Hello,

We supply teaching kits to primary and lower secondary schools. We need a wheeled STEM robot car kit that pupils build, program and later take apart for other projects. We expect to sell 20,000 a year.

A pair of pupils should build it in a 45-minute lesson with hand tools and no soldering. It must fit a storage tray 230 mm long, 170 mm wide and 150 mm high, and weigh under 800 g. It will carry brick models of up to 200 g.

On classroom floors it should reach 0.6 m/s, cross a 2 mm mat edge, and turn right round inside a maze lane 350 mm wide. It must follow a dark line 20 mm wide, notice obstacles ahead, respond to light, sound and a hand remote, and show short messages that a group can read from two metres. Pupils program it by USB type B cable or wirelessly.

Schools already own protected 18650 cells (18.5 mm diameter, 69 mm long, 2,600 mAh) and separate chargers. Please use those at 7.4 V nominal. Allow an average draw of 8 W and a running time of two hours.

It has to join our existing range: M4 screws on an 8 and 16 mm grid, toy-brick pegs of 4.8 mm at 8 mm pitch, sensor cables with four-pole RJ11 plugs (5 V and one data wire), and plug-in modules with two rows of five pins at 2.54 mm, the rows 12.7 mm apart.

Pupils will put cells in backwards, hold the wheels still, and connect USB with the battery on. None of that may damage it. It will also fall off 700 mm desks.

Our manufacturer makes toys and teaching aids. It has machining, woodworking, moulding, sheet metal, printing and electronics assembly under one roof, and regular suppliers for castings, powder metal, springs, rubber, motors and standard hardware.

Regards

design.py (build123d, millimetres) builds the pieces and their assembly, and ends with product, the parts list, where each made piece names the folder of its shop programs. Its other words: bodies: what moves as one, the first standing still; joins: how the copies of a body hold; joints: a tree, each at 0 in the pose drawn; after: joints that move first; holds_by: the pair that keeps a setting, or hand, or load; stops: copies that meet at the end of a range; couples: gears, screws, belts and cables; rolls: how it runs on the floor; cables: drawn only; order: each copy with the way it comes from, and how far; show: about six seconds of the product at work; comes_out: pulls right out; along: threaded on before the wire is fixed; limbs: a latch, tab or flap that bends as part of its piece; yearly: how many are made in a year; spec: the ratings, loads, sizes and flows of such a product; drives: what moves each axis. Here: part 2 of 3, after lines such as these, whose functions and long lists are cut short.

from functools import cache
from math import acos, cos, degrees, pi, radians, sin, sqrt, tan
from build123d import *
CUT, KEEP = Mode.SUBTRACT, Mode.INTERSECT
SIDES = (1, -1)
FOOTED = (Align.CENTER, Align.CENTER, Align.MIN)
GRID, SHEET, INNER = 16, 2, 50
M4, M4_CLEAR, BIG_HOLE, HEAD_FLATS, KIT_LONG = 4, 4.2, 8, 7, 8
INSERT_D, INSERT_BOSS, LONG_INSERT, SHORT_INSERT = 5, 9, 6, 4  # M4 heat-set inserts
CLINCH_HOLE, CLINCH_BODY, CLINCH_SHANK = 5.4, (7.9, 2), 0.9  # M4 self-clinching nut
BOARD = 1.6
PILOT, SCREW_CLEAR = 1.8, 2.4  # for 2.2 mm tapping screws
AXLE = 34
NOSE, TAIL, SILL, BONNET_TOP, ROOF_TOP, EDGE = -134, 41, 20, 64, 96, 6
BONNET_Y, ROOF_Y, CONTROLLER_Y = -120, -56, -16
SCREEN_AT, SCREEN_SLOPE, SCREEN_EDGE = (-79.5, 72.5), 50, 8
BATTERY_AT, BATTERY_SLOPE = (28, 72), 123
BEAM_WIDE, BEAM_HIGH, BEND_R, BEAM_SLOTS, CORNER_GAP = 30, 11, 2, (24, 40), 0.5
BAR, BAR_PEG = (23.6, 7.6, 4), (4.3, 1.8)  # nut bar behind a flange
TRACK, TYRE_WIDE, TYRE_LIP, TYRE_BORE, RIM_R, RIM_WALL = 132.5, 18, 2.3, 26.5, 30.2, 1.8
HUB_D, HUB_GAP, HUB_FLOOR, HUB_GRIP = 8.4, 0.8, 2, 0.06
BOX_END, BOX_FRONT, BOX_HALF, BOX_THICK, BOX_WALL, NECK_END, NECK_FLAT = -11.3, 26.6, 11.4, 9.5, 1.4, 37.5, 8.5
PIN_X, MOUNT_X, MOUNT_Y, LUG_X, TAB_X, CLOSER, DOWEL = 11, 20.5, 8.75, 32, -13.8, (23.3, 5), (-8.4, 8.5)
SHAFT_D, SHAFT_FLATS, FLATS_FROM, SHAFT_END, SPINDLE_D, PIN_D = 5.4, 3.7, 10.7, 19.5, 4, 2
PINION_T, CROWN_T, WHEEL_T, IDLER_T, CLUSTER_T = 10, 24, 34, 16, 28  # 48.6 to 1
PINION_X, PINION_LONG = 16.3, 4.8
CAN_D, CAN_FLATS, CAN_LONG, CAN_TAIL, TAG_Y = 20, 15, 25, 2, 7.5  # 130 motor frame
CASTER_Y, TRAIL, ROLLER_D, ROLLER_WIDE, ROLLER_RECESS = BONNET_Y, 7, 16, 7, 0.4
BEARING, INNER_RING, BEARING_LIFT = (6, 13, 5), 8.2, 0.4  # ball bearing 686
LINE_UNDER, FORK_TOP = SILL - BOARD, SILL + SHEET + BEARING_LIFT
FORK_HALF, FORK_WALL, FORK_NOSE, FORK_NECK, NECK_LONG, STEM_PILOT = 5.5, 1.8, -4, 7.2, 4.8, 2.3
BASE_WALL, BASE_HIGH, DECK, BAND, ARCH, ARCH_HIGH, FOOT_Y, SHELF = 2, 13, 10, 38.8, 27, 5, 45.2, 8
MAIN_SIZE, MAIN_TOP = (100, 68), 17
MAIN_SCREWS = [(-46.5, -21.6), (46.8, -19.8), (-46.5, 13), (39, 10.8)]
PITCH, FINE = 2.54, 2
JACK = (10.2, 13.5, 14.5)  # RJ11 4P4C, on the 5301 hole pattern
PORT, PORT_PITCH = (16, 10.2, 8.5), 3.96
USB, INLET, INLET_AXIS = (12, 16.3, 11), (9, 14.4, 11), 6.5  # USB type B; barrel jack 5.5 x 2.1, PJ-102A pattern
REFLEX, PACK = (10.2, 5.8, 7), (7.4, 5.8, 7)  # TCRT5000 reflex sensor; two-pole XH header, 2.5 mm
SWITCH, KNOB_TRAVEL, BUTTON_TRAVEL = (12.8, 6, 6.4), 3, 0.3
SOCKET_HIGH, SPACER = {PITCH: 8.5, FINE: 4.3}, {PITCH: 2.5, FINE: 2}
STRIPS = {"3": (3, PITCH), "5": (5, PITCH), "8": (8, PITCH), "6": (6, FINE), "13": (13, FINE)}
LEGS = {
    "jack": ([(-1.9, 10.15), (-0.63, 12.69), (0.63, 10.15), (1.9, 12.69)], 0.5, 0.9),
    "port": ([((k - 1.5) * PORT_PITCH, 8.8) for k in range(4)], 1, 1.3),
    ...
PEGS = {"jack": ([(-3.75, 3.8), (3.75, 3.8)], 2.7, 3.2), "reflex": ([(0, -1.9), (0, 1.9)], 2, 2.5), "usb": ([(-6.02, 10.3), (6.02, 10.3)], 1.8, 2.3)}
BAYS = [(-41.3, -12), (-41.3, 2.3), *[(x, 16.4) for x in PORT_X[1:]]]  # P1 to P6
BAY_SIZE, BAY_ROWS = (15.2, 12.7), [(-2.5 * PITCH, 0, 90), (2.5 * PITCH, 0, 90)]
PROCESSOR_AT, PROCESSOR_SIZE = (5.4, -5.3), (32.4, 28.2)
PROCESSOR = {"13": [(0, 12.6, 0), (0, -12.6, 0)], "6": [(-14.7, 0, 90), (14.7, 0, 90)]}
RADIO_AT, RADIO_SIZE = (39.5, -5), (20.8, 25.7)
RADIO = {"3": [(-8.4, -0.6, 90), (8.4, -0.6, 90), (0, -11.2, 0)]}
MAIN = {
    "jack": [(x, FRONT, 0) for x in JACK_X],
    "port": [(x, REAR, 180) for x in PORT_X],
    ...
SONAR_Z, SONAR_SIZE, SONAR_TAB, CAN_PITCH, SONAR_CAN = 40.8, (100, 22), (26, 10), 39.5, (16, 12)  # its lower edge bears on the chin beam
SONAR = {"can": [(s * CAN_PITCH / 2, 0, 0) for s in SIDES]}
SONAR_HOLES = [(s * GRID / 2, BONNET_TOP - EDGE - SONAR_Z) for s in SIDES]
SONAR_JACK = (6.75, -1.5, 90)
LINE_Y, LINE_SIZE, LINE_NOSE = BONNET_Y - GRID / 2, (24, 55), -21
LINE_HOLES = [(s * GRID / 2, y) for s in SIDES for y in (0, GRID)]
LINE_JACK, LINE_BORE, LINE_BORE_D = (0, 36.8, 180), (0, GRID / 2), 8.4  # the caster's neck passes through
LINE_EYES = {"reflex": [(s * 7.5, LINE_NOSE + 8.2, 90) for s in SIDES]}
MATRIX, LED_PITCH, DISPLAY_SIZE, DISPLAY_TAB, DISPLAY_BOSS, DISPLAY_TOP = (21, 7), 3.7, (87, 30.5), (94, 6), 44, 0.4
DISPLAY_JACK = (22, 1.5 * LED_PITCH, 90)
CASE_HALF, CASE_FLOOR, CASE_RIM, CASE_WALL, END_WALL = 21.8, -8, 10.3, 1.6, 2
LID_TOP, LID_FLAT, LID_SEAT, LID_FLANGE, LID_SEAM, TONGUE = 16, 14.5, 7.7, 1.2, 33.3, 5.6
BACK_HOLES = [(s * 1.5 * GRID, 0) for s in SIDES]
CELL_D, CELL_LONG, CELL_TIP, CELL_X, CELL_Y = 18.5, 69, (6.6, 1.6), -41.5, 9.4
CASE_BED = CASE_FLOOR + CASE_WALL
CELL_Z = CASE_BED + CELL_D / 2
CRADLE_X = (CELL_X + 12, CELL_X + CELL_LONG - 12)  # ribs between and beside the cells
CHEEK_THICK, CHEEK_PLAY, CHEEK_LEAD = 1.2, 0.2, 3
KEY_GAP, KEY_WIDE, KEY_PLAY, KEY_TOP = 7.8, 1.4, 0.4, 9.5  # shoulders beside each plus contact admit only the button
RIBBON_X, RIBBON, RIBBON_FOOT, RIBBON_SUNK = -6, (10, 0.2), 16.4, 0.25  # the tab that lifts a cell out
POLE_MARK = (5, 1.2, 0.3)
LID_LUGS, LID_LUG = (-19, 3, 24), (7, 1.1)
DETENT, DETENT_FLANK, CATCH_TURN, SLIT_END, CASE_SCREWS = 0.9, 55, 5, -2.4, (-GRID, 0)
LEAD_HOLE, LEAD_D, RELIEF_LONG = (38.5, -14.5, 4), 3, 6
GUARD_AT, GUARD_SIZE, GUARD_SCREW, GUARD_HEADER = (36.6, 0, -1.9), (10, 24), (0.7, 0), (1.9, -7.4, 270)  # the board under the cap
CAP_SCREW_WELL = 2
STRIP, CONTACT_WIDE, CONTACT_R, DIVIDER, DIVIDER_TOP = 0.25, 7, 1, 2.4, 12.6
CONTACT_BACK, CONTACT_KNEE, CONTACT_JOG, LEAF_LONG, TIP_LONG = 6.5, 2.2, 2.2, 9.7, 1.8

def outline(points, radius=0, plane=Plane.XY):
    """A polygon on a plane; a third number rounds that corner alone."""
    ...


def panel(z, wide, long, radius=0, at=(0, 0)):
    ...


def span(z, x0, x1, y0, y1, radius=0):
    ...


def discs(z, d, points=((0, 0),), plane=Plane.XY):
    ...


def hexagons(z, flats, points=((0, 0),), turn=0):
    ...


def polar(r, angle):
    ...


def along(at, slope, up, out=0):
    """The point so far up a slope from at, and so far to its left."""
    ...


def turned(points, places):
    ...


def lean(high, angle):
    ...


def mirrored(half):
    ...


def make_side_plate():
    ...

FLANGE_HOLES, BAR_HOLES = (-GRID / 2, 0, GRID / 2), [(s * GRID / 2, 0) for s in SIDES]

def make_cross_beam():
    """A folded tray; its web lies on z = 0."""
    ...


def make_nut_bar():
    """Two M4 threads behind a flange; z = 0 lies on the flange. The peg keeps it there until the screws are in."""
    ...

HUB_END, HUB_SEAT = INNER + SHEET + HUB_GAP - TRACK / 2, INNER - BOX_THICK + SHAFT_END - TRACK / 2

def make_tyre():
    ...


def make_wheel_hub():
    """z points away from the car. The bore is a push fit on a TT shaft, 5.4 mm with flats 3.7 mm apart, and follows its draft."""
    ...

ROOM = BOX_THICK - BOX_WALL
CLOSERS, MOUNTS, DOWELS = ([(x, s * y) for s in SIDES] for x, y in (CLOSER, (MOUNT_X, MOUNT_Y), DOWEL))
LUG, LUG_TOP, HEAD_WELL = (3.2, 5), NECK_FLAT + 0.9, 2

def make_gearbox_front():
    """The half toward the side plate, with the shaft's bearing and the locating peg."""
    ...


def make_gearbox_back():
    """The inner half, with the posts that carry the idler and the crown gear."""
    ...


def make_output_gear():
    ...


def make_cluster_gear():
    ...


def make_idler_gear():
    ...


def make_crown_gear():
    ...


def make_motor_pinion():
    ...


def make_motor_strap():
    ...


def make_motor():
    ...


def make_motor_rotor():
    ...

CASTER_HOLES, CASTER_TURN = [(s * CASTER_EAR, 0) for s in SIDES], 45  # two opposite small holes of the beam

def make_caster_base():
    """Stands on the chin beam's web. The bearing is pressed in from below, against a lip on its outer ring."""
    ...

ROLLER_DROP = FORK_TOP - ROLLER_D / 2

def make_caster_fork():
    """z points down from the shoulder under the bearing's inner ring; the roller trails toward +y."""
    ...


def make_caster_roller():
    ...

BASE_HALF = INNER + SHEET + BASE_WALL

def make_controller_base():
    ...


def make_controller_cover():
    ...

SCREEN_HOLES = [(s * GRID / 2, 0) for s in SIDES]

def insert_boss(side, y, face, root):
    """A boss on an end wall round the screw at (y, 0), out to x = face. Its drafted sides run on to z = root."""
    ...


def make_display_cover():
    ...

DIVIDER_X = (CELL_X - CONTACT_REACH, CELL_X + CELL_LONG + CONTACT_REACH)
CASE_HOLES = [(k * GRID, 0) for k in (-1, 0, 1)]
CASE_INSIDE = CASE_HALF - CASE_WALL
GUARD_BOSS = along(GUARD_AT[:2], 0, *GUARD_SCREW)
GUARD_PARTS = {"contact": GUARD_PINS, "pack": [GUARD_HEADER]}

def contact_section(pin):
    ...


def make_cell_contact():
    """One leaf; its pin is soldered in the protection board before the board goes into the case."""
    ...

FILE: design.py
def make_link_contact():
    """Two leaves on one back: it joins the cells in series."""
    gap = CELL_Y - CONTACT_WIDE / 2
    with BuildPart() as p:
        extrude(contact_section(False), CELL_Y + CONTACT_WIDE / 2, both=True)
        extrude(span(0, 0, DIVIDER + 1, -gap, gap), -2 * LEAF_LONG, mode=CUT)
        extrude(span(-CONTACT_KNEE, -DIVIDER, DIVIDER, -gap, gap), 2 * CONTACT_KNEE, mode=CUT)
    return p.part


@cache
def case_room():
    floor, slope = CASE_FLOOR + CASE_WALL, lean(CASE_RIM - CASE_FLOOR, 0.6)
    with BuildPart() as p:
        extrude(panel(floor, 2 * (INNER - END_WALL - 0.07), 2 * (CASE_INSIDE - slope)), LID_TOP + 1 - floor, taper=-0.6)
        for s in SIDES:
            extrude(outline([(s * CASE_HALF, floor), (s * CASE_HALF, floor + 3.6), (s * (CASE_HALF - 3.6), floor)], plane=Plane.YZ), INNER, both=True, mode=CUT)
    return p.part


def lug_window(x, side):
    """The opening under a lid lug, through which the mould forms it."""
    with BuildPart() as p:
        extrude(span(CASE_FLOOR, x - LID_LUG[0] / 2 - 0.3, x + LID_LUG[0] / 2 + 0.3, side * (CASE_INSIDE + 0.2), side * (CASE_INSIDE - 2.4)),
                LID_SEAT + LID_FLANGE + 0.15 - CASE_FLOOR, taper=0.6)
    return p.part


SLITS = [LID_LUGS[0] + s * (LID_LUG[0] / 2 + 0.9) for s in (-1, 1)]


def catch_slit(x):
    """Two of these free a strip of the wall, so that its lug can spring."""
    with BuildPart() as p:
        extrude(span(SLIT_END, x - 0.4, x + 0.4, -CASE_HALF - 1, 0.5 - CASE_INSIDE), CASE_RIM - SLIT_END, taper=-0.6)
    return p.part


def pillar_holes(side):
    """What a slide forms in an end of the case: a blind hole for each insert, a pocket under it, and the spare screw hole."""
    deep = LONG_INSERT + 0.6
    with BuildPart() as p:
        extrude(discs(side * INNER, INSERT_D, [(y, 0) for y in CASE_SCREWS], Plane.YZ), -side * deep)
        extrude(discs(side * INNER, M4_CLEAR, CASE_HOLES, Plane.YZ), -side * (END_WALL + 0.2))
        with BuildSketch(Plane.YZ.offset(side * INNER)):
            with Locations(*[(y + (y < 0), CASE_BED + 1.1) for y in CASE_SCREWS]):
                Rectangle(5, 2.2)
        extrude(amount=-side * (deep - 0.6), taper=0.6)
    return p.part


def cell_bay(side):
    """The cell at y = side * CELL_Y: the x of its plus end, and of its minus end."""
    return (CELL_X + CELL_LONG, CELL_X)[::side]


def make_battery_case():
    slope, floor = lean(CASE_RIM - CASE_FLOOR, 0.6), CASE_BED
    lug_foot = LID_SEAT + LID_FLANGE + 0.15
    with BuildPart() as p:
        body = extrude(outline(mirrored([(CASE_HALF - 3.2, CASE_FLOOR, 1), (CASE_HALF - slope, CASE_FLOOR + 3, 1), (CASE_HALF, CASE_RIM)]), plane=Plane.YZ),
                INNER, both=True)
        add(case_room(), mode=CUT)
        extrude(panel(LID_SEAT, 2 * INNER, 2 * CASE_INSIDE + 0.1), CASE_RIM - LID_SEAT, mode=CUT)
        for x in DIVIDER_X:
            thick = DIVIDER + 2 * lean(DIVIDER_TOP - floor, 0.5)
            rib = outline([(x - thick / 2, floor), (x + thick / 2, floor), (x + DIVIDER / 2, DIVIDER_TOP, CONTACT_R + 0.05),
                           (x - DIVIDER / 2, DIVIDER_TOP, CONTACT_R + 0.05)], plane=Plane.XZ)
            shape = mirrored([(CASE_INSIDE - 2, floor), (CASE_INSIDE + 0.5, floor + 2.5),
                              (CASE_INSIDE + 0.5, LID_SEAT), (CELL_Y + 5, LID_SEAT), (CELL_Y + 4.6, DIVIDER_TOP)])
            add(extrude(rib, CASE_HALF, both=True, mode=Mode.PRIVATE) & extrude(outline(shape, plane=Plane.YZ), INNER, both=True, mode=Mode.PRIVATE))
            for y in (s * CELL_Y + way * (CONTACT_WIDE / 2 + 0.55) for s in SIDES for way in SIDES):
                extrude(panel(DIVIDER_TOP - CONTACT_R - 0.2, DIVIDER - 0.1, 0.9, at=(x, y)), CONTACT_R + 1.2, taper=1)
        extrude(outline(mirrored([(2.6, floor), (0.5, floor + 3.4)]), plane=Plane.YZ.offset(CRADLE_X[0])), 1.4)
        extrude(outline(mirrored([(2.6, floor), (0.5, floor + 3.4)]), plane=Plane.YZ.offset(CRADLE_X[1])), -1.4)
        # cheeks on the walls lead each cell in and keep it out of the sliding lid's way
        cheek = CELL_Y + CELL_D / 2 + CHEEK_PLAY - lean(CELL_Z - floor, 0.6)
        for s in SIDES:
            lead = outline([(s * CELL_Y, floor), (s * CASE_HALF, floor), (s * CASE_HALF, LID_SEAT), (s * (CASE_INSIDE + 0.2), LID_SEAT),
                            (s * cheek, LID_SEAT - CHEEK_LEAD)], plane=Plane.YZ)
            for x in CRADLE_X:
                rib = span(floor, x - CHEEK_THICK / 2, x + CHEEK_THICK / 2, s * cheek, s * CASE_HALF)
                add(extrude(rib, LID_SEAT - floor, taper=0.6, mode=Mode.PRIVATE) & extrude(lead, INNER, both=True, mode=Mode.PRIVATE) & body)
        for s, divider in zip(SIDES, DIVIDER_X[::-1]):
            # shoulders that keep a cell's flat end off the plus contact, and the poles' marks in the floor
            plus, minus = cell_bay(s)
            face = plus - s * (CELL_TIP[1] - KEY_PLAY)
            key = outline([(divider, floor), (face, floor), (face + s * 0.15, KEY_TOP - 2), (plus + s * 0.6, KEY_TOP), (divider, KEY_TOP)], plane=Plane.XZ)
            for way in SIDES:
                post = panel(floor, 2 * INNER, KEY_WIDE, at=(0, s * CELL_Y + way * (KEY_GAP + KEY_WIDE) / 2))
                add(extrude(key, CASE_HALF, both=True, mode=Mode.PRIVATE) & extrude(post, KEY_TOP - floor, taper=0.6, mode=Mode.PRIVATE))
            long, wide, deep = POLE_MARK
            for x, strokes in ((plus - s * 7, [(long, wide), (wide, long)]), (minus + s * 7, [(long, wide)])):
                for stroke in strokes:
                    extrude(panel(floor, *stroke, at=(x, s * CELL_Y)), -deep, mode=CUT)
        extrude(span(floor, RIBBON_X - RIBBON[0] / 2 - 0.3, RIBBON_X + RIBBON[0] / 2 + 0.3, -RIBBON_FOOT - 0.2, 3 - CELL_Y), -RIBBON_SUNK, mode=CUT)
        for s in SIDES:
            # pillars for the inserts, a ledge under the cap, and the lugs over the lid's flange
            face = INNER - LONG_INSERT - 1.7 if s > 0 else -DIVIDER_X[0]
            add([insert_boss(s, y, face, floor) & body for y in CASE_SCREWS])
            add(pillar_holes(s), mode=CUT)
            ledge = span(floor, LID_SEAM + 1, LID_SEAM + 2.4, s * (CASE_INSIDE - 2.6), s * (CASE_INSIDE + 0.8))
            add(extrude(ledge, LID_SEAT - floor, taper=0.6, mode=Mode.PRIVATE) & body)
            for x in LID_LUGS:
                extrude(span(lug_foot, x - LID_LUG[0] / 2, x + LID_LUG[0] / 2, s * (CASE_INSIDE - LID_LUG[1] + 0.1), s * (CASE_INSIDE + 0.5)),
                        CASE_RIM - lug_foot)
                add(lug_window(x, s), mode=CUT)
        extrude(discs(CASE_FLOOR, LEAD_HOLE[2], [LEAD_HOLE[:2]]), CASE_WALL, mode=CUT)
        extrude(discs(CASE_FLOOR, M4_CLEAR, BACK_HOLES), CASE_WALL, mode=CUT)
        add([catch_slit(x) for x in SLITS], mode=CUT)
        # one screw from below draws the cap down on the board and on this boss
        extrude(discs(floor, 7, [GUARD_BOSS]), GUARD_AT[2] - floor, taper=1)
        extrude(discs(CASE_FLOOR, SCREW_CLEAR, [GUARD_BOSS]), GUARD_AT[2] - CASE_FLOOR, mode=CUT)
        extrude(discs(CASE_FLOOR, 4.6, [GUARD_BOSS]), CAP_SCREW_WELL, mode=CUT)
    return p.part


LID_HALF = CASE_INSIDE - 0.15


def lid_section(w, x):
    """The lid's outside for w = 0, and the room in it for w = its wall."""
    foot = LID_HALF - LID_LUG[1]
    if w:
        half = [(foot - 1.3, LID_SEAT), (foot - 1.4, CASE_RIM - 0.4), (LID_FLAT - 0.4 * w, LID_TOP - w, 1)]
    else:
        half = [(LID_HALF, LID_SEAT), (LID_HALF, LID_SEAT + LID_FLANGE), (foot, LID_SEAT + LID_FLANGE), (foot, CASE_RIM + 0.1), (LID_FLAT, LID_TOP, 2.5)]
    return outline(mirrored(half), plane=Plane.YZ.offset(x))


def cap_plan(gap):
    """The end cap with its thumb tongue, grown by gap."""
    x = LID_SEAM - gap
    half = [(INNER + 1, CASE_HALF), (x, CASE_HALF), (x, 10 + gap, 3 - gap), (x - TONGUE, 5 + gap, 3 + gap)]
    return outline(half + [(v[0], -v[1], *v[2:]) for v in half[::-1]], plane=Plane.XY.offset(LID_SEAT))


@cache
def lid_room():
    with BuildPart() as p:
        extrude(lid_section(CASE_WALL, -INNER), 2 * INNER)
        extrude(outline(mirrored([(INNER - CASE_WALL, LID_SEAT), (INNER - CASE_WALL - 0.1, LID_TOP)]), plane=Plane.XZ), CASE_HALF, both=True, mode=KEEP)
    return p.part


@cache
def lid_shell():
    """Lid and end cap before they are parted at the seam."""
    with BuildPart() as p:
        extrude(lid_section(0, -INNER), 2 * INNER)
        extrude(outline(mirrored([(INNER, LID_SEAT), (INNER - 0.1, LID_TOP)]), plane=Plane.XZ), CASE_HALF, both=True, mode=KEEP)
        add(lid_room(), mode=CUT)
    return p.part


def make_battery_lid():
    with BuildPart() as p:
        add(lid_shell())
        extrude(cap_plan(0.2), LID_TOP, taper=-0.6, mode=CUT)
        # a nose that clicks past the case's sprung lug
        x, foot, high = LID_LUGS[0] + LID_LUG[0] / 2, LID_LUG[1] - LID_HALF, 0.25 + DETENT
        run = 1 / tan(radians(DETENT_FLANK))
        nose = [(x - 0.5 * run, foot + 0.3), (x + (high - 0.2) * run, foot - high), (x + 2, foot - high), (x + 5.2, foot + 0.3)]
        extrude(outline(nose, plane=Plane.XY.offset(LID_SEAT + LID_FLANGE)), CASE_RIM - LID_SEAT - LID_FLANGE)
        for k in range(3):
            extrude(panel(LID_TOP, 1.2, 9, 0.5, (10.8 + 3.1 * k, 0)), 0.4)
        extrude(outline([(20.8, 0), (25.5, -2), (25.5, 2)], 0.2, Plane.XY.offset(LID_TOP)), -0.3, mode=CUT)
    return p.part


def make_battery_cap():
    with BuildPart() as p:
        add(lid_shell())
        extrude(cap_plan(0), LID_TOP, taper=0.6, mode=KEEP)
        # the post for the screw that holds cap and board
        foot = GUARD_AT[2] + BOARD
        extrude(discs(foot, 4.4, [GUARD_BOSS]), LID_TOP - CASE_WALL - foot, taper=-0.6)
        extrude(discs(foot, PILOT + 0.05, [GUARD_BOSS]), LID_TOP - CASE_WALL - foot, taper=0.5, mode=CUT)
    return p.part


def make_cell():
    with BuildPart() as p:
        Cylinder(CELL_D / 2, CELL_LONG - CELL_TIP[1], align=FOOTED)
        chamfer(p.edges().filter_by(GeomType.CIRCLE), 0.4)
        extrude(discs(CELL_LONG - CELL_TIP[1], CELL_TIP[0]), CELL_TIP[1])
    return p.part


def make_pull_tab():
    """Stuck to the floor, it passes under one cell and stands up between the two; z = 0 is the cells' level."""
    r, (wide, thick) = CELL_D / 2 + RIBBON_SUNK - RIBBON[1], RIBBON
    top, side = LID_TOP - CASE_WALL - 0.4 - CELL_Z, r - CELL_Y
    with BuildPart() as p:
        extrude(outline([(-RIBBON_FOOT, -r - thick), (side + thick, -r - thick, r + thick), (side + thick, top),
                         (side, top), (side, -r, r), (-RIBBON_FOOT, -r)], plane=Plane.YZ), wide / 2, both=True)
    return p.part


# ---------------------------------------------------------------- circuit boards, bare
def drilling(connectors, screws=(), d=SCREW_CLEAR):
    with BuildSketch() as s:
        for table in (LEGS, PEGS):
            for kind in connectors.keys() & table.keys():
                with Locations(*turned(table[kind][0], connectors[kind])):
                    Circle(table[kind][2] / 2)
        if screws:
            with Locations(*screws):
                Circle(d / 2)
    return s.sketch


def make_main_board():
    with BuildPart() as p:
        extrude(panel(0, *MAIN_SIZE, 4), BOARD)
        extrude(drilling(MAIN, MAIN_SCREWS), BOARD, mode=CUT)
    return p.part


def make_processor_board():
    with BuildPart() as p:
        extrude(panel(0, *PROCESSOR_SIZE, 2), BOARD)
        extrude(drilling(PROCESSOR), BOARD, mode=CUT)
    return p.part


def make_radio_board():
    with BuildPart() as p:
        extrude(panel(0, *RADIO_SIZE, 1), BOARD)
        extrude(drilling(RADIO), BOARD, mode=CUT)
    return p.part


def make_bay_board():
    """The blank of the light, infrared and sound modules."""
    with BuildPart() as p:
        extrude(panel(0, BAY_SIZE[0] + 0.3, BAY_SIZE[1] + 0.2, 0.6), BOARD)
        extrude(drilling({"5": BAY_ROWS}), BOARD, mode=CUT)
    return p.part


def make_light_board():
    return make_bay_board()


def make_infrared_board():
    return make_bay_board()


def make_sound_board():
    return make_bay_board()


def make_ultrasonic_board():
    x, y = SONAR_SIZE[0] / 2, SONAR_SIZE[1] / 2
    with BuildPart() as p:
        extrude(outline(mirrored([(x, -y), (x, y), (SONAR_TAB[0] / 2 + 2, y), (SONAR_TAB[0] / 2, y + SONAR_TAB[1], 3)]), 1.5), BOARD)
        extrude(drilling(SONAR, SONAR_HOLES, M4_CLEAR), BOARD, mode=CUT)
    return p.part


def make_line_board():
    with BuildPart() as p:
        extrude(panel(0, *LINE_SIZE, 3, (0, LINE_NOSE + LINE_SIZE[1] / 2)), BOARD)
        extrude(drilling(LINE_EYES, LINE_HOLES, M4_CLEAR), BOARD, mode=CUT)
        extrude(discs(0, LINE_BORE_D, [LINE_BORE]), BOARD, mode=CUT)
    return p.part


def make_protection_board():
    with BuildPart() as p:
        extrude(panel(0, *GUARD_SIZE, 1), BOARD)
        extrude(drilling(GUARD_PARTS, [GUARD_SCREW]), BOARD, mode=CUT)
    return p.part


DISPLAY_SCREWS = [(s * DISPLAY_BOSS, 0) for s in SIDES]


def make_display_board():
    x, y = DISPLAY_SIZE[0] / 2, DISPLAY_SIZE[1] / 2
    tab, half = DISPLAY_TAB[0] / 2, DISPLAY_TAB[1] / 2
    with BuildPart() as p:
        extrude(outline(mirrored([(x, -y, 2), (x, -half), (tab, -half), (tab, half), (x, half), (x, y, 2)]), 1), BOARD)
        extrude(drilling({}, DISPLAY_SCREWS), BOARD, mode=CUT)
    return p.part


# ---------------------------------------------------------------- bought connectors; z = 0 is the board's face
LEG_LONG = BOARD + 0.8


def legs(kind):
    with BuildSketch() as s:
        for table in (LEGS, PEGS):
            if kind in table:
                with Locations(*table[kind][0]):
                    Circle(table[kind][1] / 2)
    return s.sketch


def block(size):
    return span(0, -size[0] / 2, size[0] / 2, 0, size[1])


PLUG_FLOOR, PLUG_SIZE, PLUG_NOSE = 1.7, (7.6, 12.5, 6.6), 10.5
PLUG_TOP = PLUG_FLOOR + PLUG_SIZE[2]


def make_module_jack():
    with BuildPart() as p:
        extrude(block(JACK), JACK[2])
        extrude(span(PLUG_FLOOR - 0.05, -3.85, 3.85, 0, PLUG_NOSE), PLUG_SIZE[2] + 0.1, mode=CUT)
        extrude(outline([(0, PLUG_TOP), (0, 11), (1.2, 11), (1.2, 11.8), (PLUG_NOSE, 11.8), (PLUG_NOSE, PLUG_TOP)], plane=Plane.YZ), 2, both=True, mode=CUT)
    return p.part


def make_sensor_jack():
    with BuildPart() as p:
        add(make_module_jack())
        extrude(legs("jack"), -LEG_LONG)
    return p.part


def make_sensor_plug():
    tail = PLUG_NOSE - PLUG_SIZE[1]
    latch = [(PLUG_NOSE, PLUG_TOP), (PLUG_NOSE, PLUG_TOP + 1.2), (5, 10.9), (1.25, 11.5), (1.25, 10.9), (tail - 1, 10.9),
             (tail - 1, 10.2), (4.8, 10.2), (PLUG_NOSE - 1.2, PLUG_TOP + 0.7), (PLUG_NOSE - 1.2, PLUG_TOP)]
    with BuildPart() as p:
        extrude(span(PLUG_FLOOR, -PLUG_SIZE[0] / 2, PLUG_SIZE[0] / 2, tail, PLUG_NOSE), PLUG_SIZE[2])
        extrude(outline(latch, plane=Plane.YZ), 1.5, both=True)
    return p.part


PORT_AXIS, PLUG_LONG, PLUG_HIGH = 4.2, 7.8, 12
POLES = [(s * PORT_PITCH / 2, PORT_AXIS) for s in SIDES]


def make_motor_port():
    with BuildPart() as p:
        extrude(block(PORT), PORT[2])
        extrude(span(1.1, -7.4, 7.4, 0, 7), 6.2, mode=CUT)
        extrude(discs(-7, 1, [(x, PORT_AXIS) for x, _ in LEGS["port"][0]], Plane.XZ), 5.5)
        extrude(legs("port"), -LEG_LONG)
    return p.part


def make_motor_plug():
    half = PORT_PITCH - 0.05
    with BuildPart() as p:
        extrude(span(0.5, -half, half, 0, -PLUG_LONG), PLUG_HIGH - 0.5)
        extrude(span(1.2, 0.6 - half, half - 0.6, 0, 6.8), 6)
        extrude(span(PORT[2] + 0.1, -0.8, 0.8, 0, 3.8), 1.2)
        extrude(discs(-6.8, 0.96, POLES, Plane.XZ), 6, mode=CUT)
        extrude(discs(PLUG_LONG, 2.6, POLES, Plane.XZ), -3, mode=CUT)
        extrude(discs(PLUG_HIGH, 3.2, [(x, -PLUG_LONG / 2) for x, _ in POLES]), -2, mode=CUT)
        extrude(discs(PLUG_HIGH, 2, [(x, -PLUG_LONG / 2) for x, _ in POLES]), -6, mode=CUT)
    return p.part


def recess(z, wide, slot):
    with BuildSketch(Plane.XY.offset(z)) as s:
        Rectangle(wide, slot)
        Rectangle(slot, wide)
    return s.sketch


def make_terminal_screw():
    with BuildPart() as p:
        extrude(discs(0, 3), 1.5)
        extrude(discs(0, 2), -3.5)
        extrude(recess(1.5, 2.2, 0.5), -0.8, mode=CUT)
    return p.part


def make_usb_socket():
    with BuildPart() as p:
        extrude(block(USB), USB[2])
        extrude(outline(mirrored([(4.25, 1.6), (4.25, 7.8), (2.8, 9.4)]), plane=Plane.XZ), -9, mode=CUT)
        extrude(span(3.9, -2.8, 2.8, 0.6, 9), 3.2)
        extrude(legs("usb"), -LEG_LONG)
    return p.part


def make_power_jack():
    half = INLET[0] / 2
    with BuildPart() as p:
        extrude(outline([(-half, 0), (half, 0), (half, INLET[2] - 0.3, 4.2), (-half, INLET[2] - 0.3, 4.2)], plane=Plane.XZ), -INLET[1])
        extrude(span(0, -half, half, 0, 3.5), INLET[2])
        extrude(discs(0, 5.46, [(0, INLET_AXIS)], Plane.XZ), -9.5, mode=CUT)
        extrude(discs(-9.5, 2, [(0, INLET_AXIS)], Plane.XZ), 8)
        extrude(legs("inlet"), -LEG_LONG)
    return p.part


PLUG_ELBOW, PLUG_ARM, PLUG_DROOP = 11.6, 17, 38


def make_power_plug():
    """Right-angle barrel plug 5.5 x 2.1; z along the barrel, the lead leaves along +x."""
    with BuildPart() as p:
        extrude(discs(0, 8.6), -PLUG_ELBOW - 4.2)
        fillet(p.edges().sort_by(Axis.Z)[0], 1.5)
        loft([discs(x, d, [(0, -PLUG_ELBOW)], Plane.YZ) for x, d in ((0, 7.8), (PLUG_ARM, 5.4))], ruled=True)
        extrude(discs(0.25 - PLUG_ELBOW, 9), -0.5)  # the mould's seam
        for x in (PLUG_ARM - 1.3 * k for k in (1, 2, 3)):  # grooves let the tail bend
            with BuildSketch(Plane.YZ.offset(x)):
                with Locations((0, -PLUG_ELBOW)):
                    Circle(4)
                    Circle(2.2, mode=CUT)
            extrude(amount=-0.6, mode=CUT)
        extrude(discs(0, 5.5), 9.4)
        extrude(discs(9.4, 2.1), -8.5, mode=CUT)
    return p.part


def make_strain_relief():
    """Moulded on the battery lead. z = 0 is the case's underside; the barb lies inside."""
    r, neck = LEAD_D / 2, LEAD_HOLE[2] / 2
    section = [(r, -RELIEF_LONG), (neck + 0.1, -RELIEF_LONG), (neck + 0.6, -1.2), (neck + 1.2, -1.2), (neck + 1.2, 0), (neck, 0),
               (neck, CASE_WALL), (neck + 0.7, CASE_WALL), (neck - 0.1, CASE_WALL + 2), (r, CASE_WALL + 2)]
    with BuildPart() as p:
        revolve(outline(section, plane=Plane.XZ), Axis.Z)
    return p.part


PACK_FLOOR, PACK_PLUG, PACK_KEY = 1.8, (5.8, 4.1, 8), 2  # the plug's two ribs enter slots in one wall


def make_pack_header():
    with BuildPart() as p:
        extrude(panel(0, *PACK[:2]), PACK[2])
        extrude(panel(PACK_FLOOR, PACK_PLUG[0] + 0.2, PACK_PLUG[1] + 0.2), PACK[2], mode=CUT)
        for s in SIDES:
            extrude(panel(PACK_FLOOR, 1, 2, at=(s * PACK_KEY, PACK[1] / 2)), PACK[2], mode=CUT)
        extrude(legs("pack"), PACK[2] - 0.6)
        extrude(legs("pack"), -LEG_LONG)
    return p.part


def make_pack_plug():
    """The lead's crimped ends pass through the case's floor before they click into it."""
    points, d, _ = LEGS["pack"]
    with BuildPart() as p:
        extrude(panel(PACK_FLOOR, *PACK_PLUG[:2]), PACK_PLUG[2])
        for s in SIDES:
            extrude(panel(PACK_FLOOR, 0.8, 1.2, at=(s * PACK_KEY, PACK_PLUG[1] / 2)), PACK_PLUG[2])
        extrude(discs(PACK_FLOOR, d - 0.03, points), PACK[2] - PACK_FLOOR, mode=CUT)
        extrude(discs(PACK_FLOOR + PACK_PLUG[2], 1.8, points), -2, mode=CUT)
    return p.part


def make_reflex_sensor():
    """An infrared lamp and a filtered phototransistor, each with a lens, and a wall between them."""
    lenses = [(s * 1.75, 0) for s in SIDES]
    with BuildPart() as p:
        extrude(panel(0, *REFLEX[:2]), REFLEX[2] - 3.5)
        extrude(panel(0, 0.5, REFLEX[1]), REFLEX[2])
        extrude(discs(0, 2.9, lenses), REFLEX[2] - 0.2)
        fillet(p.edges().filter_by(GeomType.CIRCLE).group_by(Axis.Z)[-1], 1.3)
        extrude(legs("reflex"), -LEG_LONG)
    return p.part


def make_power_switch():
    with BuildPart() as p:
        extrude(block(SWITCH), SWITCH[2])
        extrude(span(1.6, -1.5 - KNOB_TRAVEL / 2, 1.5 + KNOB_TRAVEL / 2, 0, 3.5), 3.2, mode=CUT)
        extrude(span(1.6, -2.5 - KNOB_TRAVEL / 2, 2.5 + KNOB_TRAVEL / 2, 0.6, 3.5), 3.2, mode=CUT)
        for s in SIDES:
            extrude(panel(SWITCH[2], 2.6, 1.8, at=(s * 3.6, 4.2)), -0.6, mode=CUT)
        extrude(legs("switch"), -LEG_LONG)
    return p.part


def make_switch_knob():
    with BuildPart() as p:
        extrude(span(1.65, -1.5, 1.5, -6, 1), 3.1)
        extrude(span(1.65, -2.5, 2.5, 0.65, 3.45), 3.1)
    return p.part


def make_button():
    with BuildPart() as p:
        extrude(panel(0, 6, 6), 3.6)
        extrude(discs(3.6, 1, [(a * 2.1, b * 2.1) for a in SIDES for b in SIDES]), 0.4)
        extrude(discs(3.6, 3.6), -2, mode=CUT)
        extrude(discs(3.1, 4.6), -1.5, mode=CUT)
        for x, y in LEGS["button"][0]:
            extrude(discs(1.5, 0.6, [(x, y)]), -1.5 - LEG_LONG)
    return p.part


def make_button_cap():
    with BuildPart() as p:
        extrude(discs(1.6 + BUTTON_TRAVEL, 4.5), 1.5 - BUTTON_TRAVEL)
        extrude(discs(3.1, 3.5), 6.9)
    return p.part


def socket(kind):
    (count, pitch), (points, d, _) = STRIPS[kind], LEGS[kind]
    with BuildPart() as p:
        extrude(panel(0, count * pitch, pitch - 0.1), SOCKET_HIGH[pitch])
        extrude(legs(kind), -LEG_LONG)
        extrude(discs(SOCKET_HIGH[pitch], d - 0.03, points), 1 - SOCKET_HIGH[pitch], mode=CUT)
        for at in points:
            extrude(panel(SOCKET_HIGH[pitch], 1.1, 1.1, at=at), -0.6, mode=CUT)
    return p.part


def header(kind):
    """Hangs under its board."""
    count, pitch = STRIPS[kind]
    with BuildPart() as p:
        extrude(panel(0, count * pitch, pitch - 0.1), -SPACER[pitch])
        extrude(legs(kind), LEG_LONG)
        extrude(legs(kind), -SPACER[pitch] - 0.7 * SOCKET_HIGH[pitch])
    return p.part


def make_transducer():
    with BuildPart() as p:
        Cylinder(SONAR_CAN[0] / 2, SONAR_CAN[1], align=FOOTED)
        fillet(p.edges().filter_by(GeomType.CIRCLE), 0.6)
        extrude(discs(SONAR_CAN[1], 13), -0.6, mode=CUT)
        extrude(discs(SONAR_CAN[1] - 0.9, 13), -4, mode=CUT)
        with BuildSketch(Plane.XY.offset(SONAR_CAN[1])):
            with GridLocations(1.5, 1.5, 9, 9):
                Rectangle(1.2, 1.2)
            Circle(6.3, mode=KEEP)
        extrude(amount=-1, mode=CUT)
        extrude(legs("can"), -LEG_LONG)
    return p.part


# ---------------------------------------------------------------- fasteners
def make_kit_screw():
    """M4x8 with a hexagon head and a cross recess."""
    with BuildPart() as p:
        extrude(hexagons(0, HEAD_FLATS), 2.8)
        revolve(outline([(0, 0), (3.6, 0), (4.1, 0.4), (4.1, 2.2), (3.3, 2.8), (0, 2.8)], plane=Plane.XZ), Axis.Z, mode=KEEP)
        revolve(outline([(0, 0), (M4 / 2, 0), (M4 / 2, 0.5 - KIT_LONG), (1.55, -KIT_LONG), (0, -KIT_LONG)], plane=Plane.XZ), Axis.Z)
        extrude(recess(2.8, 4, 0.9), -1.5, mode=CUT)
    return p.part


def nut(d, flats, high):
    with BuildPart() as p:
        extrude(hexagons(0, flats), high)
        revolve(outline([(d / 2, 0), (flats / 2, 0), (0.6 * flats, 0.5), (0.6 * flats, high - 0.5), (flats / 2, high), (d / 2, high)], plane=Plane.XZ),
                Axis.Z, mode=KEEP)
    return p.part


def pan_screw(d, long, head, high, point):
    with BuildPart() as p:
        revolve(outline([(0, -long), (0.1 * d if point > d / 2 else 0.38 * d, -long), (d / 2, point - long), (d / 2, 0),
                         (head / 2, 0), (head / 2, high, 0.55 * high), (0, high)], plane=Plane.XZ), Axis.Z)
        extrude(recess(high, 0.55 * head, 0.13 * head), -0.55 * high, mode=CUT)
    return p.part


WASHER = 0.5


def make_caster_screw():
    """M4x8 button head screw."""
    with BuildPart() as p:
        section = [(0, -KIT_LONG), (1.55, -KIT_LONG), (M4 / 2, 0.5 - KIT_LONG), (M4 / 2, 0), (3.8, 0), (3.8, 0.35), (3.45, 0.9), (1.55, 2.2), (0, 2.2)]
        revolve(outline(section, plane=Plane.XZ), Axis.Z)
        extrude(hexagons(2.2, 2.5), -1.5, mode=CUT)
    return p.part


def ring(bore, outside, high):
    with BuildPart() as p:
        extrude(discs(0, outside), high)
        extrude(discs(0, bore), high, mode=CUT)
    return p.part


def clinch_nut():
    with BuildPart() as p:
        add(ring(M4, *CLINCH_BODY))
        add(ring(M4, CLINCH_HOLE, -CLINCH_SHANK))
    return p.part

def make_roller_pin():
    grip = 2 * FORK_HALF
    with BuildPart() as p:
        head = [(PIN_D / 2, 0), (1.75, 0), (1.2, 0.85), (0, 1.2)]
        revolve(outline(head + [(r, -grip - z) for r, z in head[::-1]], plane=Plane.XZ), Axis.Z)
    return p.part


def dowel(long):
    with BuildPart() as p:
        Cylinder(PIN_D / 2, long, align=FOOTED)
        chamfer(p.edges().filter_by(GeomType.CIRCLE), 0.2)
    return p.part


# ---------------------------------------------------------------- places
def frame(origin, x, z):
    return Location(Plane(origin, x_dir=x, z_dir=z))


def point(place, *local):
    return [round(v, 2) for v in (place * Location(local)).position]


def heading(place, *local):
    return [round(v, 4) for v in (place * Location(local)).position - place.position]


def seats(board, places):
    return [board * Location((x, y, 0), turn) for x, y, turn in places]


def side_screw(side, y, z, x=INNER + SHEET):
    return frame((side * x, y, z), (0, 1, 0), (side, 0, 0))


FLIP = Rot(0, 180, 0)
BEAMS = [Location((0, BONNET_Y, BONNET_TOP)) * FLIP, Location((0, ROOF_Y, ROOF_TOP)) * FLIP, Location((0, BONNET_Y, SILL)),
         frame((0, TAIL, AXLE), (1, 0, 0), (0, -1, 0))]  # bonnet, roof, chin
BARS = [beam * frame((s * (INNER - SHEET), 0, EDGE), (0, 1, 0), (-s, 0, 0)) for beam in BEAMS for s in SIDES]
BARS.append(BEAMS[0] * frame((0, SHEET - BEAM_WIDE / 2, EDGE), (1, 0, 0), (0, 1, 0)))  # for the ultrasonic board
GEARBOXES = [frame((s * (INNER - BOX_THICK), 0, AXLE), (0, -1, 0), (s, 0, 0)) for s in SIDES]
MOTORS = [box * frame((BOX_FRONT, 0, 0), (0, 1, 0), (-1, 0, 0)) for box in GEARBOXES]
WHEELS = [frame((s * TRACK / 2, 0, AXLE), (0, -1, 0), (s, 0, 0)) for s in SIDES]
CASTER = Location((0, CASTER_Y, SILL + SHEET), CASTER_TURN)
SWIVEL = Location((0, CASTER_Y, FORK_TOP))
FORK = SWIVEL * FLIP
ROLLER = FORK * frame((0, TRAIL, ROLLER_DROP), (0, 1, 0), (1, 0, 0))
LINE = Location((0, LINE_Y, LINE_UNDER))
GRILLE = frame((0, BONNET_Y - BEAM_WIDE / 2, SONAR_Z), (1, 0, 0), (0, -1, 0))
SCREEN = frame((0, *SCREEN_AT), (1, 0, 0), (0, *polar(1, SCREEN_SLOPE + 90)))
DISPLAY = SCREEN * Location((0, 0, DISPLAY_TOP - BOARD))
BATTERY = frame((0, *BATTERY_AT), (1, 0, 0), (0, *polar(1, BATTERY_SLOPE - 90)))
CONTACTS = [BATTERY * Location((DIVIDER_X[1], s * CELL_Y, DIVIDER_TOP), 180) for s in SIDES]
GUARD, LEAD = BATTERY * Location(GUARD_AT), BATTERY * Location((*LEAD_HOLE[:2], CASE_FLOOR))
CONTROLLER = Location((0, CONTROLLER_Y, ROOF_TOP))
ON_MAIN, ON_TOP = CONTROLLER * Location((0, 0, MAIN_TOP)), Location((0, 0, BOARD))
PACK_PLACE = seats(GUARD * ON_TOP, [GUARD_HEADER])[0]
PROCESSOR_PLACE = ON_MAIN * Location((*PROCESSOR_AT, SOCKET_HIGH[FINE] + SPACER[FINE]))
RADIO_PLACE, *BAY_PLACES = [ON_MAIN * Location((*at, SOCKET_HIGH[PITCH] + SPACER[PITCH])) for at in (RADIO_AT, *BAYS[:3])]
MODULE_JACKS = [seats(LINE * ON_TOP, [LINE_JACK])[0], seats(GRILLE, [SONAR_JACK])[0] * FLIP, seats(DISPLAY, [DISPLAY_JACK])[0] * FLIP]
PLUGS = seats(ON_MAIN, MAIN["jack"][:3]) + MODULE_JACKS
MOTOR_PLUGS = [seats(ON_MAIN, MAIN["port"])[0] * Location((s * PORT_PITCH, 0, 0)) for s in SIDES]
POWER_PLUG = seats(ON_MAIN, MAIN["inlet"])[0] * frame((0, 0, INLET_AXIS), (-cos(radians(PLUG_DROOP)), 0, -sin(radians(PLUG_DROOP))), (0, 1, 0))
SWITCH_PLACE, BUTTON_PLACE = (seats(ON_MAIN, MAIN[kind])[0] for kind in ("switch", "button"))
# (y, z) of the side screws: four beams, display, battery
FRAME_SCREWS = [point(beam, 0, s * GRID / 2, EDGE)[1:] for beam in BEAMS
                for s in SIDES] + [along(SCREEN_AT, SCREEN_SLOPE, y) for y, _ in SCREEN_HOLES]
FRAME_SCREWS += [along(BATTERY_AT, BATTERY_SLOPE, -y) for y in CASE_SCREWS]
GEAR_PIN = 18

if __name__ == "__main__":
    plate, beam, bar, tyre, hub = make_side_plate(), make_cross_beam(), make_nut_bar(), make_tyre(), make_wheel_hub()
    front, back, strap, motor, rotor = make_gearbox_front(), make_gearbox_back(), make_motor_strap(), make_motor(), make_motor_rotor()
    output, cluster, idler, crown, pinion = make_output_gear(), make_cluster_gear(), make_idler_gear(), make_crown_gear(), make_motor_pinion()
    jack, module_jack, plug = make_sensor_jack(), make_module_jack(), make_sensor_plug()
    port, motor_plug, terminal = make_motor_port(), make_motor_plug(), make_terminal_screw()
    sockets, headers = {kind: socket(kind) for kind in STRIPS}, {kind: header(kind) for kind in STRIPS}
    cell, contact, can, gear_pin = make_cell(), make_cell_contact(), make_transducer(), dowel(GEAR_PIN)
    screw, clinch, m3_nut, motor_screw = make_kit_screw(), clinch_nut(), nut(3, 5.5, 2.4), pan_screw(3, 25, 5.6, 2.4, 0.4)
    long_insert, short_insert = (ring(M4, INSERT_D, -length) for length in (LONG_INSERT, SHORT_INSERT))
    short, long = (pan_screw(2.2, length, 4.2, 1.8, 1.8) for length in (6.5, 13))
    wheel_screw, caster_screw, eye = pan_screw(1.7, 9.5, 3.2, 1.4, 1.4), make_caster_screw(), make_reflex_sensor()
    at_pin = Location((PIN_X, 0, 0))
    assembly = Compound(children=[
        *[frame((x, 0, AXLE), (0, 1, 0), (1, 0, 0)) * plate for x in (INNER, -INNER - SHEET)],  # Side plate
        *[place * beam for place in BEAMS],  # Cross beam
        *[place * bar for place in BARS],  # Nut bar
        *[side_screw(s, y, z) * screw for s in SIDES for y, z in FRAME_SCREWS],  # Frame screw
        *[box * Rot(180, 0, 0) * back for box in GEARBOXES],  # Gearbox back
        *[box * front for box in GEARBOXES],  # Gearbox front
        *[box * Location((PIN_X, 0, -ROOM)) * gear_pin for box in GEARBOXES],  # Gear pin
        *[box * at_pin * crown for box in GEARBOXES],  # Crown gear
        *[box * idler for box in GEARBOXES],  # Idler gear
        *[box * at_pin * cluster for box in GEARBOXES],  # Cluster gear
        *[box * output for box in GEARBOXES],  # Output gear
        *[place * motor for place in MOTORS],  # Motor
        *[place * rotor for place in MOTORS],  # Motor rotor
        *[box * frame((PINION_X + PINION_LONG, 0, 0), (0, 0, -1), (-1, 0, 0)) * pinion for box in GEARBOXES],  # Motor pinion
        *[box * strap for box in GEARBOXES],  # Motor strap
        *[box * Location((*at, BOX_THICK - HEAD_WELL)) * long for box in GEARBOXES for at in CLOSERS],  # Gearbox screw
        *[box * Location((*at, BOX_THICK + SHEET)) * motor_screw for box in GEARBOXES for at in MOUNTS],  # Motor screw
        *[box * Location((*at, -BOX_THICK)) * FLIP * m3_nut for box in GEARBOXES for at in MOUNTS],  # Motor nut
        *[place * hub for place in WHEELS],  # Wheel hub
        *[place * tyre for place in WHEELS],  # Tyre
        *[place * Location((0, 0, HUB_SEAT + HUB_FLOOR)) * wheel_screw for place in WHEELS],  # Wheel screw
        CASTER * make_caster_base(),  # Caster base-1
        FORK * make_caster_fork(),  # Caster fork-1
        ROLLER * make_caster_roller(),  # Caster roller-1
        ROLLER * Location((0, 0, FORK_HALF)) * make_roller_pin(),  # Roller pin-1
        SWIVEL * ring(BEARING[0], INNER_RING, BEARING[2]),  # Swivel inner ring-1
        SWIVEL * ring(INNER_RING + 0.4, *BEARING[1:]),  # Swivel outer ring-1
        SWIVEL * Location((0, 0, BEARING[2])) * ring(3.2, 7, WASHER),  # Swivel washer-1
        SWIVEL * Location((0, 0, BEARING[2] + WASHER)) * pan_screw(2.9, 9.5, 5.5, 2.4, 2.3),  # Swivel screw-1
        *[CASTER * Location((*at, 0)) * FLIP * long_insert for at in CASTER_HOLES],  # Caster insert
        *[CASTER * Location((*at, -SHEET - BOARD)) * FLIP * caster_screw for at in CASTER_HOLES],  # Caster screw
        LINE * make_line_board(),  # Line board-1
        *[place * FLIP * eye for place in seats(LINE, LINE_EYES["reflex"])],  # Reflex sensor
        GRILLE * make_ultrasonic_board(),  # Ultrasonic board-1
        *[place * can for place in seats(GRILLE * ON_TOP, SONAR["can"])],  # Transducer
        *[GRILLE * Location((*at, BOARD)) * screw for at in SONAR_HOLES],  # Grille screw
        SCREEN * make_display_cover(),  # Display cover-1
        DISPLAY * make_display_board(),  # Display board-1
        *[DISPLAY * Location((*at, 0)) * FLIP * short for at in DISPLAY_SCREWS],  # Display screw
        *[SCREEN * side_screw(s, *at, INNER) * short_insert for s in SIDES for at in SCREEN_HOLES],  # Display insert
        *[place * module_jack for place in MODULE_JACKS],  # Module jack
        BATTERY * make_battery_case(),  # Battery case-1
        BATTERY * make_battery_lid(),  # Battery lid-1
        BATTERY * make_battery_cap(),  # Battery cap-1
        *[BATTERY * side_screw(s, y, 0, INNER) * long_insert for s in SIDES for y in CASE_SCREWS],  # Battery insert
        LEAD * make_strain_relief(),  # Strain relief-1
        GUARD * make_protection_board(),  # Protection board-1
        PACK_PLACE * make_pack_header(),  # Pack header-1
        PACK_PLACE * make_pack_plug(),  # Pack plug-1
        BATTERY * Location((*GUARD_BOSS, CASE_FLOOR + CAP_SCREW_WELL)) * FLIP * long,  # Cap screw-1
        *[place * contact for place in CONTACTS],  # Cell contact
        BATTERY * Location((DIVIDER_X[0], 0, DIVIDER_TOP)) * make_link_contact(),  # Link contact-1
        BATTERY * Location((RIBBON_X, 0, CELL_Z)) * make_pull_tab(),  # Pull tab-1
        *[BATTERY * frame((cell_bay(s)[1], s * CELL_Y, CELL_Z), (0, 1, 0), (s, 0, 0)) * cell for s in SIDES],  # Cell
        CONTROLLER * make_controller_base(),  # Controller base-1
        CONTROLLER * Location((0, 0, BASE_HIGH)) * make_controller_cover(),  # Controller cover-1
        *[side_screw(s, CONTROLLER_Y, ROOF_TOP - EDGE, BASE_HALF) * screw for s in SIDES],  # Skirt screw
        *[side_screw(s, CONTROLLER_Y, ROOF_TOP - EDGE, INNER) * FLIP * clinch for s in SIDES],  # Skirt nut
        ON_MAIN * Location((0, 0, -BOARD)) * make_main_board(),  # Main board-1
        *[ON_MAIN * Location((*at, 0)) * short for at in MAIN_SCREWS],  # Board screw
        *[place * jack for place in seats(ON_MAIN, MAIN["jack"])],  # Sensor jack
        *[place * port for place in seats(ON_MAIN, MAIN["port"])],  # Motor port
        seats(ON_MAIN, MAIN["usb"])[0] * make_usb_socket(),  # USB socket-1
        seats(ON_MAIN, MAIN["inlet"])[0] * make_power_jack(),  # Power jack-1
        SWITCH_PLACE * make_power_switch(),  # Power switch-1
        SWITCH_PLACE * Location((-KNOB_TRAVEL / 2, 0, 0)) * make_switch_knob(),  # Switch knob-1
        BUTTON_PLACE * make_button(),  # Button-1
        BUTTON_PLACE * make_button_cap(),  # Button cap-1
        *[place * sockets["5"] for place in seats(ON_MAIN, MAIN["5"])],  # Socket 5
        *[place * sockets["8"] for place in seats(ON_MAIN, MAIN["8"])],  # Socket 8
        *[place * sockets["3"] for place in seats(ON_MAIN, MAIN["3"])],  # Socket 3
        *[place * sockets["13"] for place in seats(ON_MAIN, MAIN["13"])],  # Socket 13
        *[place * sockets["6"] for place in seats(ON_MAIN, MAIN["6"])],  # Socket 6
        PROCESSOR_PLACE * make_processor_board(),  # Processor board-1
        *[place * headers["13"] for place in seats(PROCESSOR_PLACE, PROCESSOR["13"])],  # Header 13
        *[place * headers["6"] for place in seats(PROCESSOR_PLACE, PROCESSOR["6"])],  # Header 6
        RADIO_PLACE * make_radio_board(),  # Radio board-1
        *[place * headers["3"] for place in seats(RADIO_PLACE, RADIO["3"])],  # Header 3
        BAY_PLACES[0] * make_light_board(),  # Light board-1
        BAY_PLACES[1] * make_infrared_board(),  # Infrared board-1
        BAY_PLACES[2] * make_sound_board(),  # Sound board-1
        *[place * headers["5"] for bay in BAY_PLACES for place in seats(bay, BAY_ROWS)],  # Header 5
        *[place * plug for place in PLUGS],  # Sensor plug
        *[place * motor_plug for place in MOTOR_PLUGS],  # Motor plug
        *[place * Location((x, -PLUG_LONG / 2, PLUG_HIGH - 2), 35 * x) * terminal for place in MOTOR_PLUGS for x, _ in POLES],  # Terminal screw
        POWER_PLUG * make_power_plug(),  # Power plug-1
    ])


# ---------------------------------------------------------------- the product
def copies(name, *numbers):
    return [f"{name}-{n}" for n in (range(numbers[0], numbers[1] + 1) if len(numbers) == 2 else range(1, numbers[0] + 1))]


def made(name, material, finish, **more):
    return {name: {"folder": name.lower().replace(" ", "_"), "material": material, "finish": finish, **more}}


def bought(name, what, material, finish, grams, **more):
    return {name: {"bought": what, "material": material, "finish": finish, "grams": grams, **more}}


def put(names, way=None, travel=30, **more):
    return {"put": [names] if isinstance(names, str) else names, **({"from": list(way), "travel": travel} if way else {}), **more}


def group(name, *steps):
    return {"group": name, "steps": list(steps)}


def on(place, at, way):
    return ["chassis", point(place, *at), heading(place, *way)]


def via(at, way):
    return ["chassis", list(at), list(way)]


UP, DOWN, AHEAD, ASTERN = (0, 0, 1), (0, 0, -1), (0, -1, 0), (0, 1, 0)
NAMES = {1: "left", -1: "right"}
SCREEN_BACKWARD, LID_WAY = heading(SCREEN, 0, 0, -1), heading(BATTERY, 0, 0, 1)
STRIP_COPIES = {kind: copies(f"Socket {kind}", len(MAIN[kind])) for kind in STRIPS}
MAIN_PARTS = copies("Sensor jack", 4) + copies("Motor port", 5) + ["USB socket-1", "Power jack-1"] + [c for names in STRIP_COPIES.values() for c in names]
# each plug-in board with its headers, and the sockets that these enter
MODULES = {
    "Processor board": (copies("Header 13", 2) + copies("Header 6", 2), STRIP_COPIES["13"] + STRIP_COPIES["6"]),
    "Radio board": (copies("Header 3", 3), STRIP_COPIES["3"]),
    **{name: (copies("Header 5", 2 * k + 1, 2 * k + 2), copies("Socket 5", 2 * k + 1, 2 * k + 2))
       for k, name in enumerate(("Light board", "Infrared board", "Sound board"))},
}
STAGES = [("cluster", "wheel", "Cluster gear", "Output gear", -WHEEL_T / PINION_T), ("idler", "cluster", "Idler gear", "Cluster gear", -CLUSTER_T / IDLER_T),
          ("crown", "idler", "Crown gear", "Idler gear", -WHEEL_T / PINION_T), ("rotor", "crown", "Motor pinion", "Crown gear", CROWN_T / PINION_T)]


def drive_steps(n, s):
    out, inward = (s, 0, 0), (-s, 0, 0)
    return [
        group(f"motor {n}", put([f"Motor-{n}", f"Motor rotor-{n}"]), put(f"Motor pinion-{n}", ASTERN, 10)),
        group(f"gearbox {n}", put(f"Gearbox back-{n}"), put(f"Gear pin-{n}", out), put(f"Crown gear-{n}", out),
              put(f"Idler gear-{n}", out), put(f"@motor {n}", out), put(f"Cluster gear-{n}", out),
              put(f"Output gear-{n}", out), put(f"Gearbox front-{n}", out),
              put(copies("Gearbox screw", 2 * n - 1, 2 * n), out), put(f"Motor strap-{n}", AHEAD)),
        group(f"side {n}", put(f"Side plate-{n}"), put(f"Skirt nut-{n}", inward, 10), put(f"@gearbox {n}", inward),
              put(copies("Motor screw", 2 * n - 1, 2 * n), out), put(copies("Motor nut", 2 * n - 1, 2 * n), inward, 10)),
        group(f"wheel {n}", put(f"Wheel hub-{n}"), put(f"Tyre-{n}", out)),
    ]


def beam_steps(n, *more):
    return [put(f"Cross beam-{n}"), *[put(f"Nut bar-{k}", heading(BARS[k - 1], *UP), 8) for k in (2 * n - 1, 2 * n, *more)]]


def insert_steps(name):
    return [put(copies(f"{name} insert", 2 * n - 1, 2 * n), (s, 0, 0), 10) for n, s in enumerate(SIDES, 1)]


def sensor_cable(k, loop, *rest):
    """From a jack on the controller, round under its base and down behind the roof beam."""
    tail, x = (0, PLUG_NOSE - PLUG_SIZE[1], PLUG_FLOOR + PLUG_SIZE[2] / 2), 4 + 7.5 * k
    return {"d": 3.2, "finish": "black rubber", "through": [
        on(PLUGS[k], tail, AHEAD), via(loop, (1, 0, -0.9)), via((x, -53, ROOF_TOP + 2.6), (0.25, 1, -0.1)), via((x + 1, -41, ROOF_TOP + 2.4), ASTERN),
        via((x + 1, -29, ROOF_TOP - 10), DOWN), *rest, on(PLUGS[k + 3], tail, ASTERN)]}


def motor_lead(n, pole, colour):
    """From a screw plug, down between controller and battery, to a tag on the motor."""
    s, k = -SIDES[n], 2 * n + pole
    x = 2.2 * k
    return {"d": 1.4, "finish": colour, "through": [
        on(MOTOR_PLUGS[n], (POLES[1 - pole][0], 3 - PLUG_LONG, PORT_AXIS), AHEAD),
        via((8 * n - 22, 32.5 + 0.8 * k, 119.5 - 1.7 * k), (1, 0.1, -0.3)), via((x - 9, 26, 101), (0.4, -0.8, -0.7)),
        via((x - 7, 16, 98.6), AHEAD), via((x - 6, -2, 80), (0, -0.4, -1)), via((s * 22, -56, AXLE + 14 + SIDES[pole] * 4), (s * 0.6, -1, -0.5)),
        via((s * 34, -63, AXLE + SIDES[pole] * TAG_Y), (s, 0, -0.2)),
        via((s * (INNER - BOX_THICK), -BOX_FRONT - CAN_LONG - 3, AXLE + SIDES[pole] * TAG_Y), ASTERN)]}


LEAD_END, CORES = (*LEAD_HOLE[:2], -1), ("red plastic", "black plastic")
KIT_SCREW = {"bought": "ISO4017 M4x8"}  # to these sizes, but with a cross recess in its head
ANODISED = "#f59a1b anodised aluminium"
ORANGE, BLACK, YELLOW, WHITE, RED = "#f06a1e plastic", "#17171a plastic", "#f2cf10 plastic", "#f2f0e8 plastic", "#d8262c plastic"
MOTOR, SLIDE_SWITCH = "130 brushed DC motor 6 V 2 W, 11500 rpm, 1.2 A stalled, knurled shaft", "right-angle slide switch SPDT 12 V 3 A"
CELL = f"protected 18650 Li-ion cell 3.7 V 2600 mAh, {CELL_D} x {CELL_LONG} with its button top, protection circuit and PTC thermistor"
PUSH_BUTTON, SCREW_PLUG = "tactile push switch 6 x 6 x 10, 12 V 50 mA", "screw terminal plug 3.96 mm, 2 poles, 8 A"

product = {
    "name": "Two-wheel STEM robot car",
    "yearly": 20000,
    "pieces": {
        **made("Side plate", "aluminium 5052-H32", ANODISED),
        **made("Cross beam", "aluminium 5052-H32", ANODISED),
        **made("Nut bar", "sintered steel", "blackened steel", threads=[
            {"male": False, "d": M4, "pitch": 0.7, "from": [x, 0, 0], "to": [x, 0, BAR[2]]} for x, _ in BAR_HOLES]),
        **made("Gearbox front", "ABS", YELLOW), **made("Gearbox back", "ABS", YELLOW), **made("Motor strap", "PP", "clear", flexible=True),
        **made("Motor pinion", "acetal (POM)", WHITE), **made("Crown gear", "PA6", WHITE), **made("Idler gear", "acetal (POM)", WHITE),
        **made("Cluster gear", "PA6", WHITE), **made("Output gear", "acetal (POM)", WHITE),
        **made("Wheel hub", "ABS", "#e8541a plastic"), **made("Tyre", "rubber NR", "black rubber"),
        **made("Caster base", "ABS", WHITE), **made("Caster fork", "acetal (POM)", WHITE), **made("Caster roller", "PA6", WHITE),
        **made("Controller base", "ABS", BLACK), **made("Controller cover", "PC", "clear"),
        **made("Display cover", "PC", "#0d0b10 plastic"),  # smoked, not opaque: the lamps shine through it
        **made("Battery case", "ABS", ORANGE), **made("Battery lid", "ABS", ORANGE), **made("Battery cap", "ABS", ORANGE),
        **made("Cell contact", "stainless spring steel 301", "nickel", flexible=True),
        **made("Link contact", "stainless spring steel 301", "nickel", flexible=True),
        **{k: v for name in ("Main board", "Ultrasonic board", "Line board", "Display board", "Protection board", *MODULES)
           for k, v in made(name, "FR4", BLACK).items()},
        **bought("Motor", MOTOR, "steel", "zinc steel", 11), **bought("Motor rotor", MOTOR, "steel", "steel", 6),
        **bought("Cell", CELL, "steel", "#2f6fc4 plastic", 47),
        **bought("Pull tab", "self-adhesive battery pull tab, 10 x 0.2", "PET", RED, 0.1, flexible=True),
        **bought("Pack header", "XH header 2.5 mm, 2 poles, 3 A", "plastic", WHITE, 0.3),
        **bought("Pack plug", "XH plug 2.5 mm, 2 poles, 3 A, crimped on the battery lead", "plastic", WHITE, 0.2),
        **bought("Reflex sensor", "TCRT5000 reflex sensor with daylight filter", "plastic", BLACK, 0.3),
        **bought("Transducer", "ultrasonic transducer 16 mm, 40 kHz", "aluminium", "aluminium", 2.2, inside=BLACK),
        **bought("Sensor jack", "RJ11 4P4C jack, right angle", "plastic", "#f5821f plastic", 2, inside=BLACK),
        **bought("Module jack", "RJ11 4P4C jack, surface mount", "plastic", BLACK, 2),
        **bought("Sensor plug", "RJ11 4P4C plug with latch", "PC", "#77777c plastic", 0.9),
        **bought("Motor port", "terminal header 3.96 mm, 4 poles, 8 A", "plastic", "#f4702e plastic", 1.8),
        **bought("Motor plug", SCREW_PLUG, "plastic", "#f7943a plastic", 2, threads=[
            {"male": False, "d": 2, "pitch": 0.4, "from": [x, -PLUG_LONG / 2, PLUG_HIGH - 2], "to": [x, -PLUG_LONG / 2, PLUG_HIGH - 6]} for x, _ in POLES]),
        **bought("Terminal screw", SCREW_PLUG, "steel", "nickel", 0.15, threads=[{"male": True, "d": 2, "pitch": 0.4, "from": [0, 0, 0], "to": [0, 0, -3.5]}]),
        **bought("USB socket", "USB type B socket", "steel", "nickel", 3.4),
        **bought("Power jack", "barrel jack 5.5 x 2.1, 5 A", "plastic", BLACK, 1.8),
        **bought("Power plug", "right-angle barrel plug 5.5 x 2.1 on its lead, 5 A", "plastic", BLACK, 3),
        **bought("Strain relief", "strain relief for a 4 mm hole, moulded on the battery lead", "rubber", "black rubber", 0.2),
        **bought("Power switch", SLIDE_SWITCH, "steel", "nickel", 1.3), **bought("Switch knob", SLIDE_SWITCH, "plastic", "#39393d plastic", 0.2),
        **bought("Button", PUSH_BUTTON, "steel", "nickel", 0.3), **bought("Button cap", PUSH_BUTTON, "plastic", "#1d7a55 plastic", 0.1),
        # jacks, plugs and pin strips are listed by their housings' material; their contacts are brass or bronze
        **{k: v for kind, (n, pitch) in STRIPS.items()
           for k, v in bought(f"Socket {kind}", f"pin socket 1 x {n}, {pitch} mm", "plastic", RED, n * pitch / 25).items()},
        **{k: v for kind, (n, pitch) in STRIPS.items() if kind != "8"
           for k, v in bought(f"Header {kind}", f"pin header 1 x {n}, {pitch} mm", "plastic", BLACK, n * pitch / 40).items()},
        # the M3 and M4 screws are bought with a locking patch on the thread
        **{name: KIT_SCREW for name in ("Frame screw", "Skirt screw", "Grille screw")},
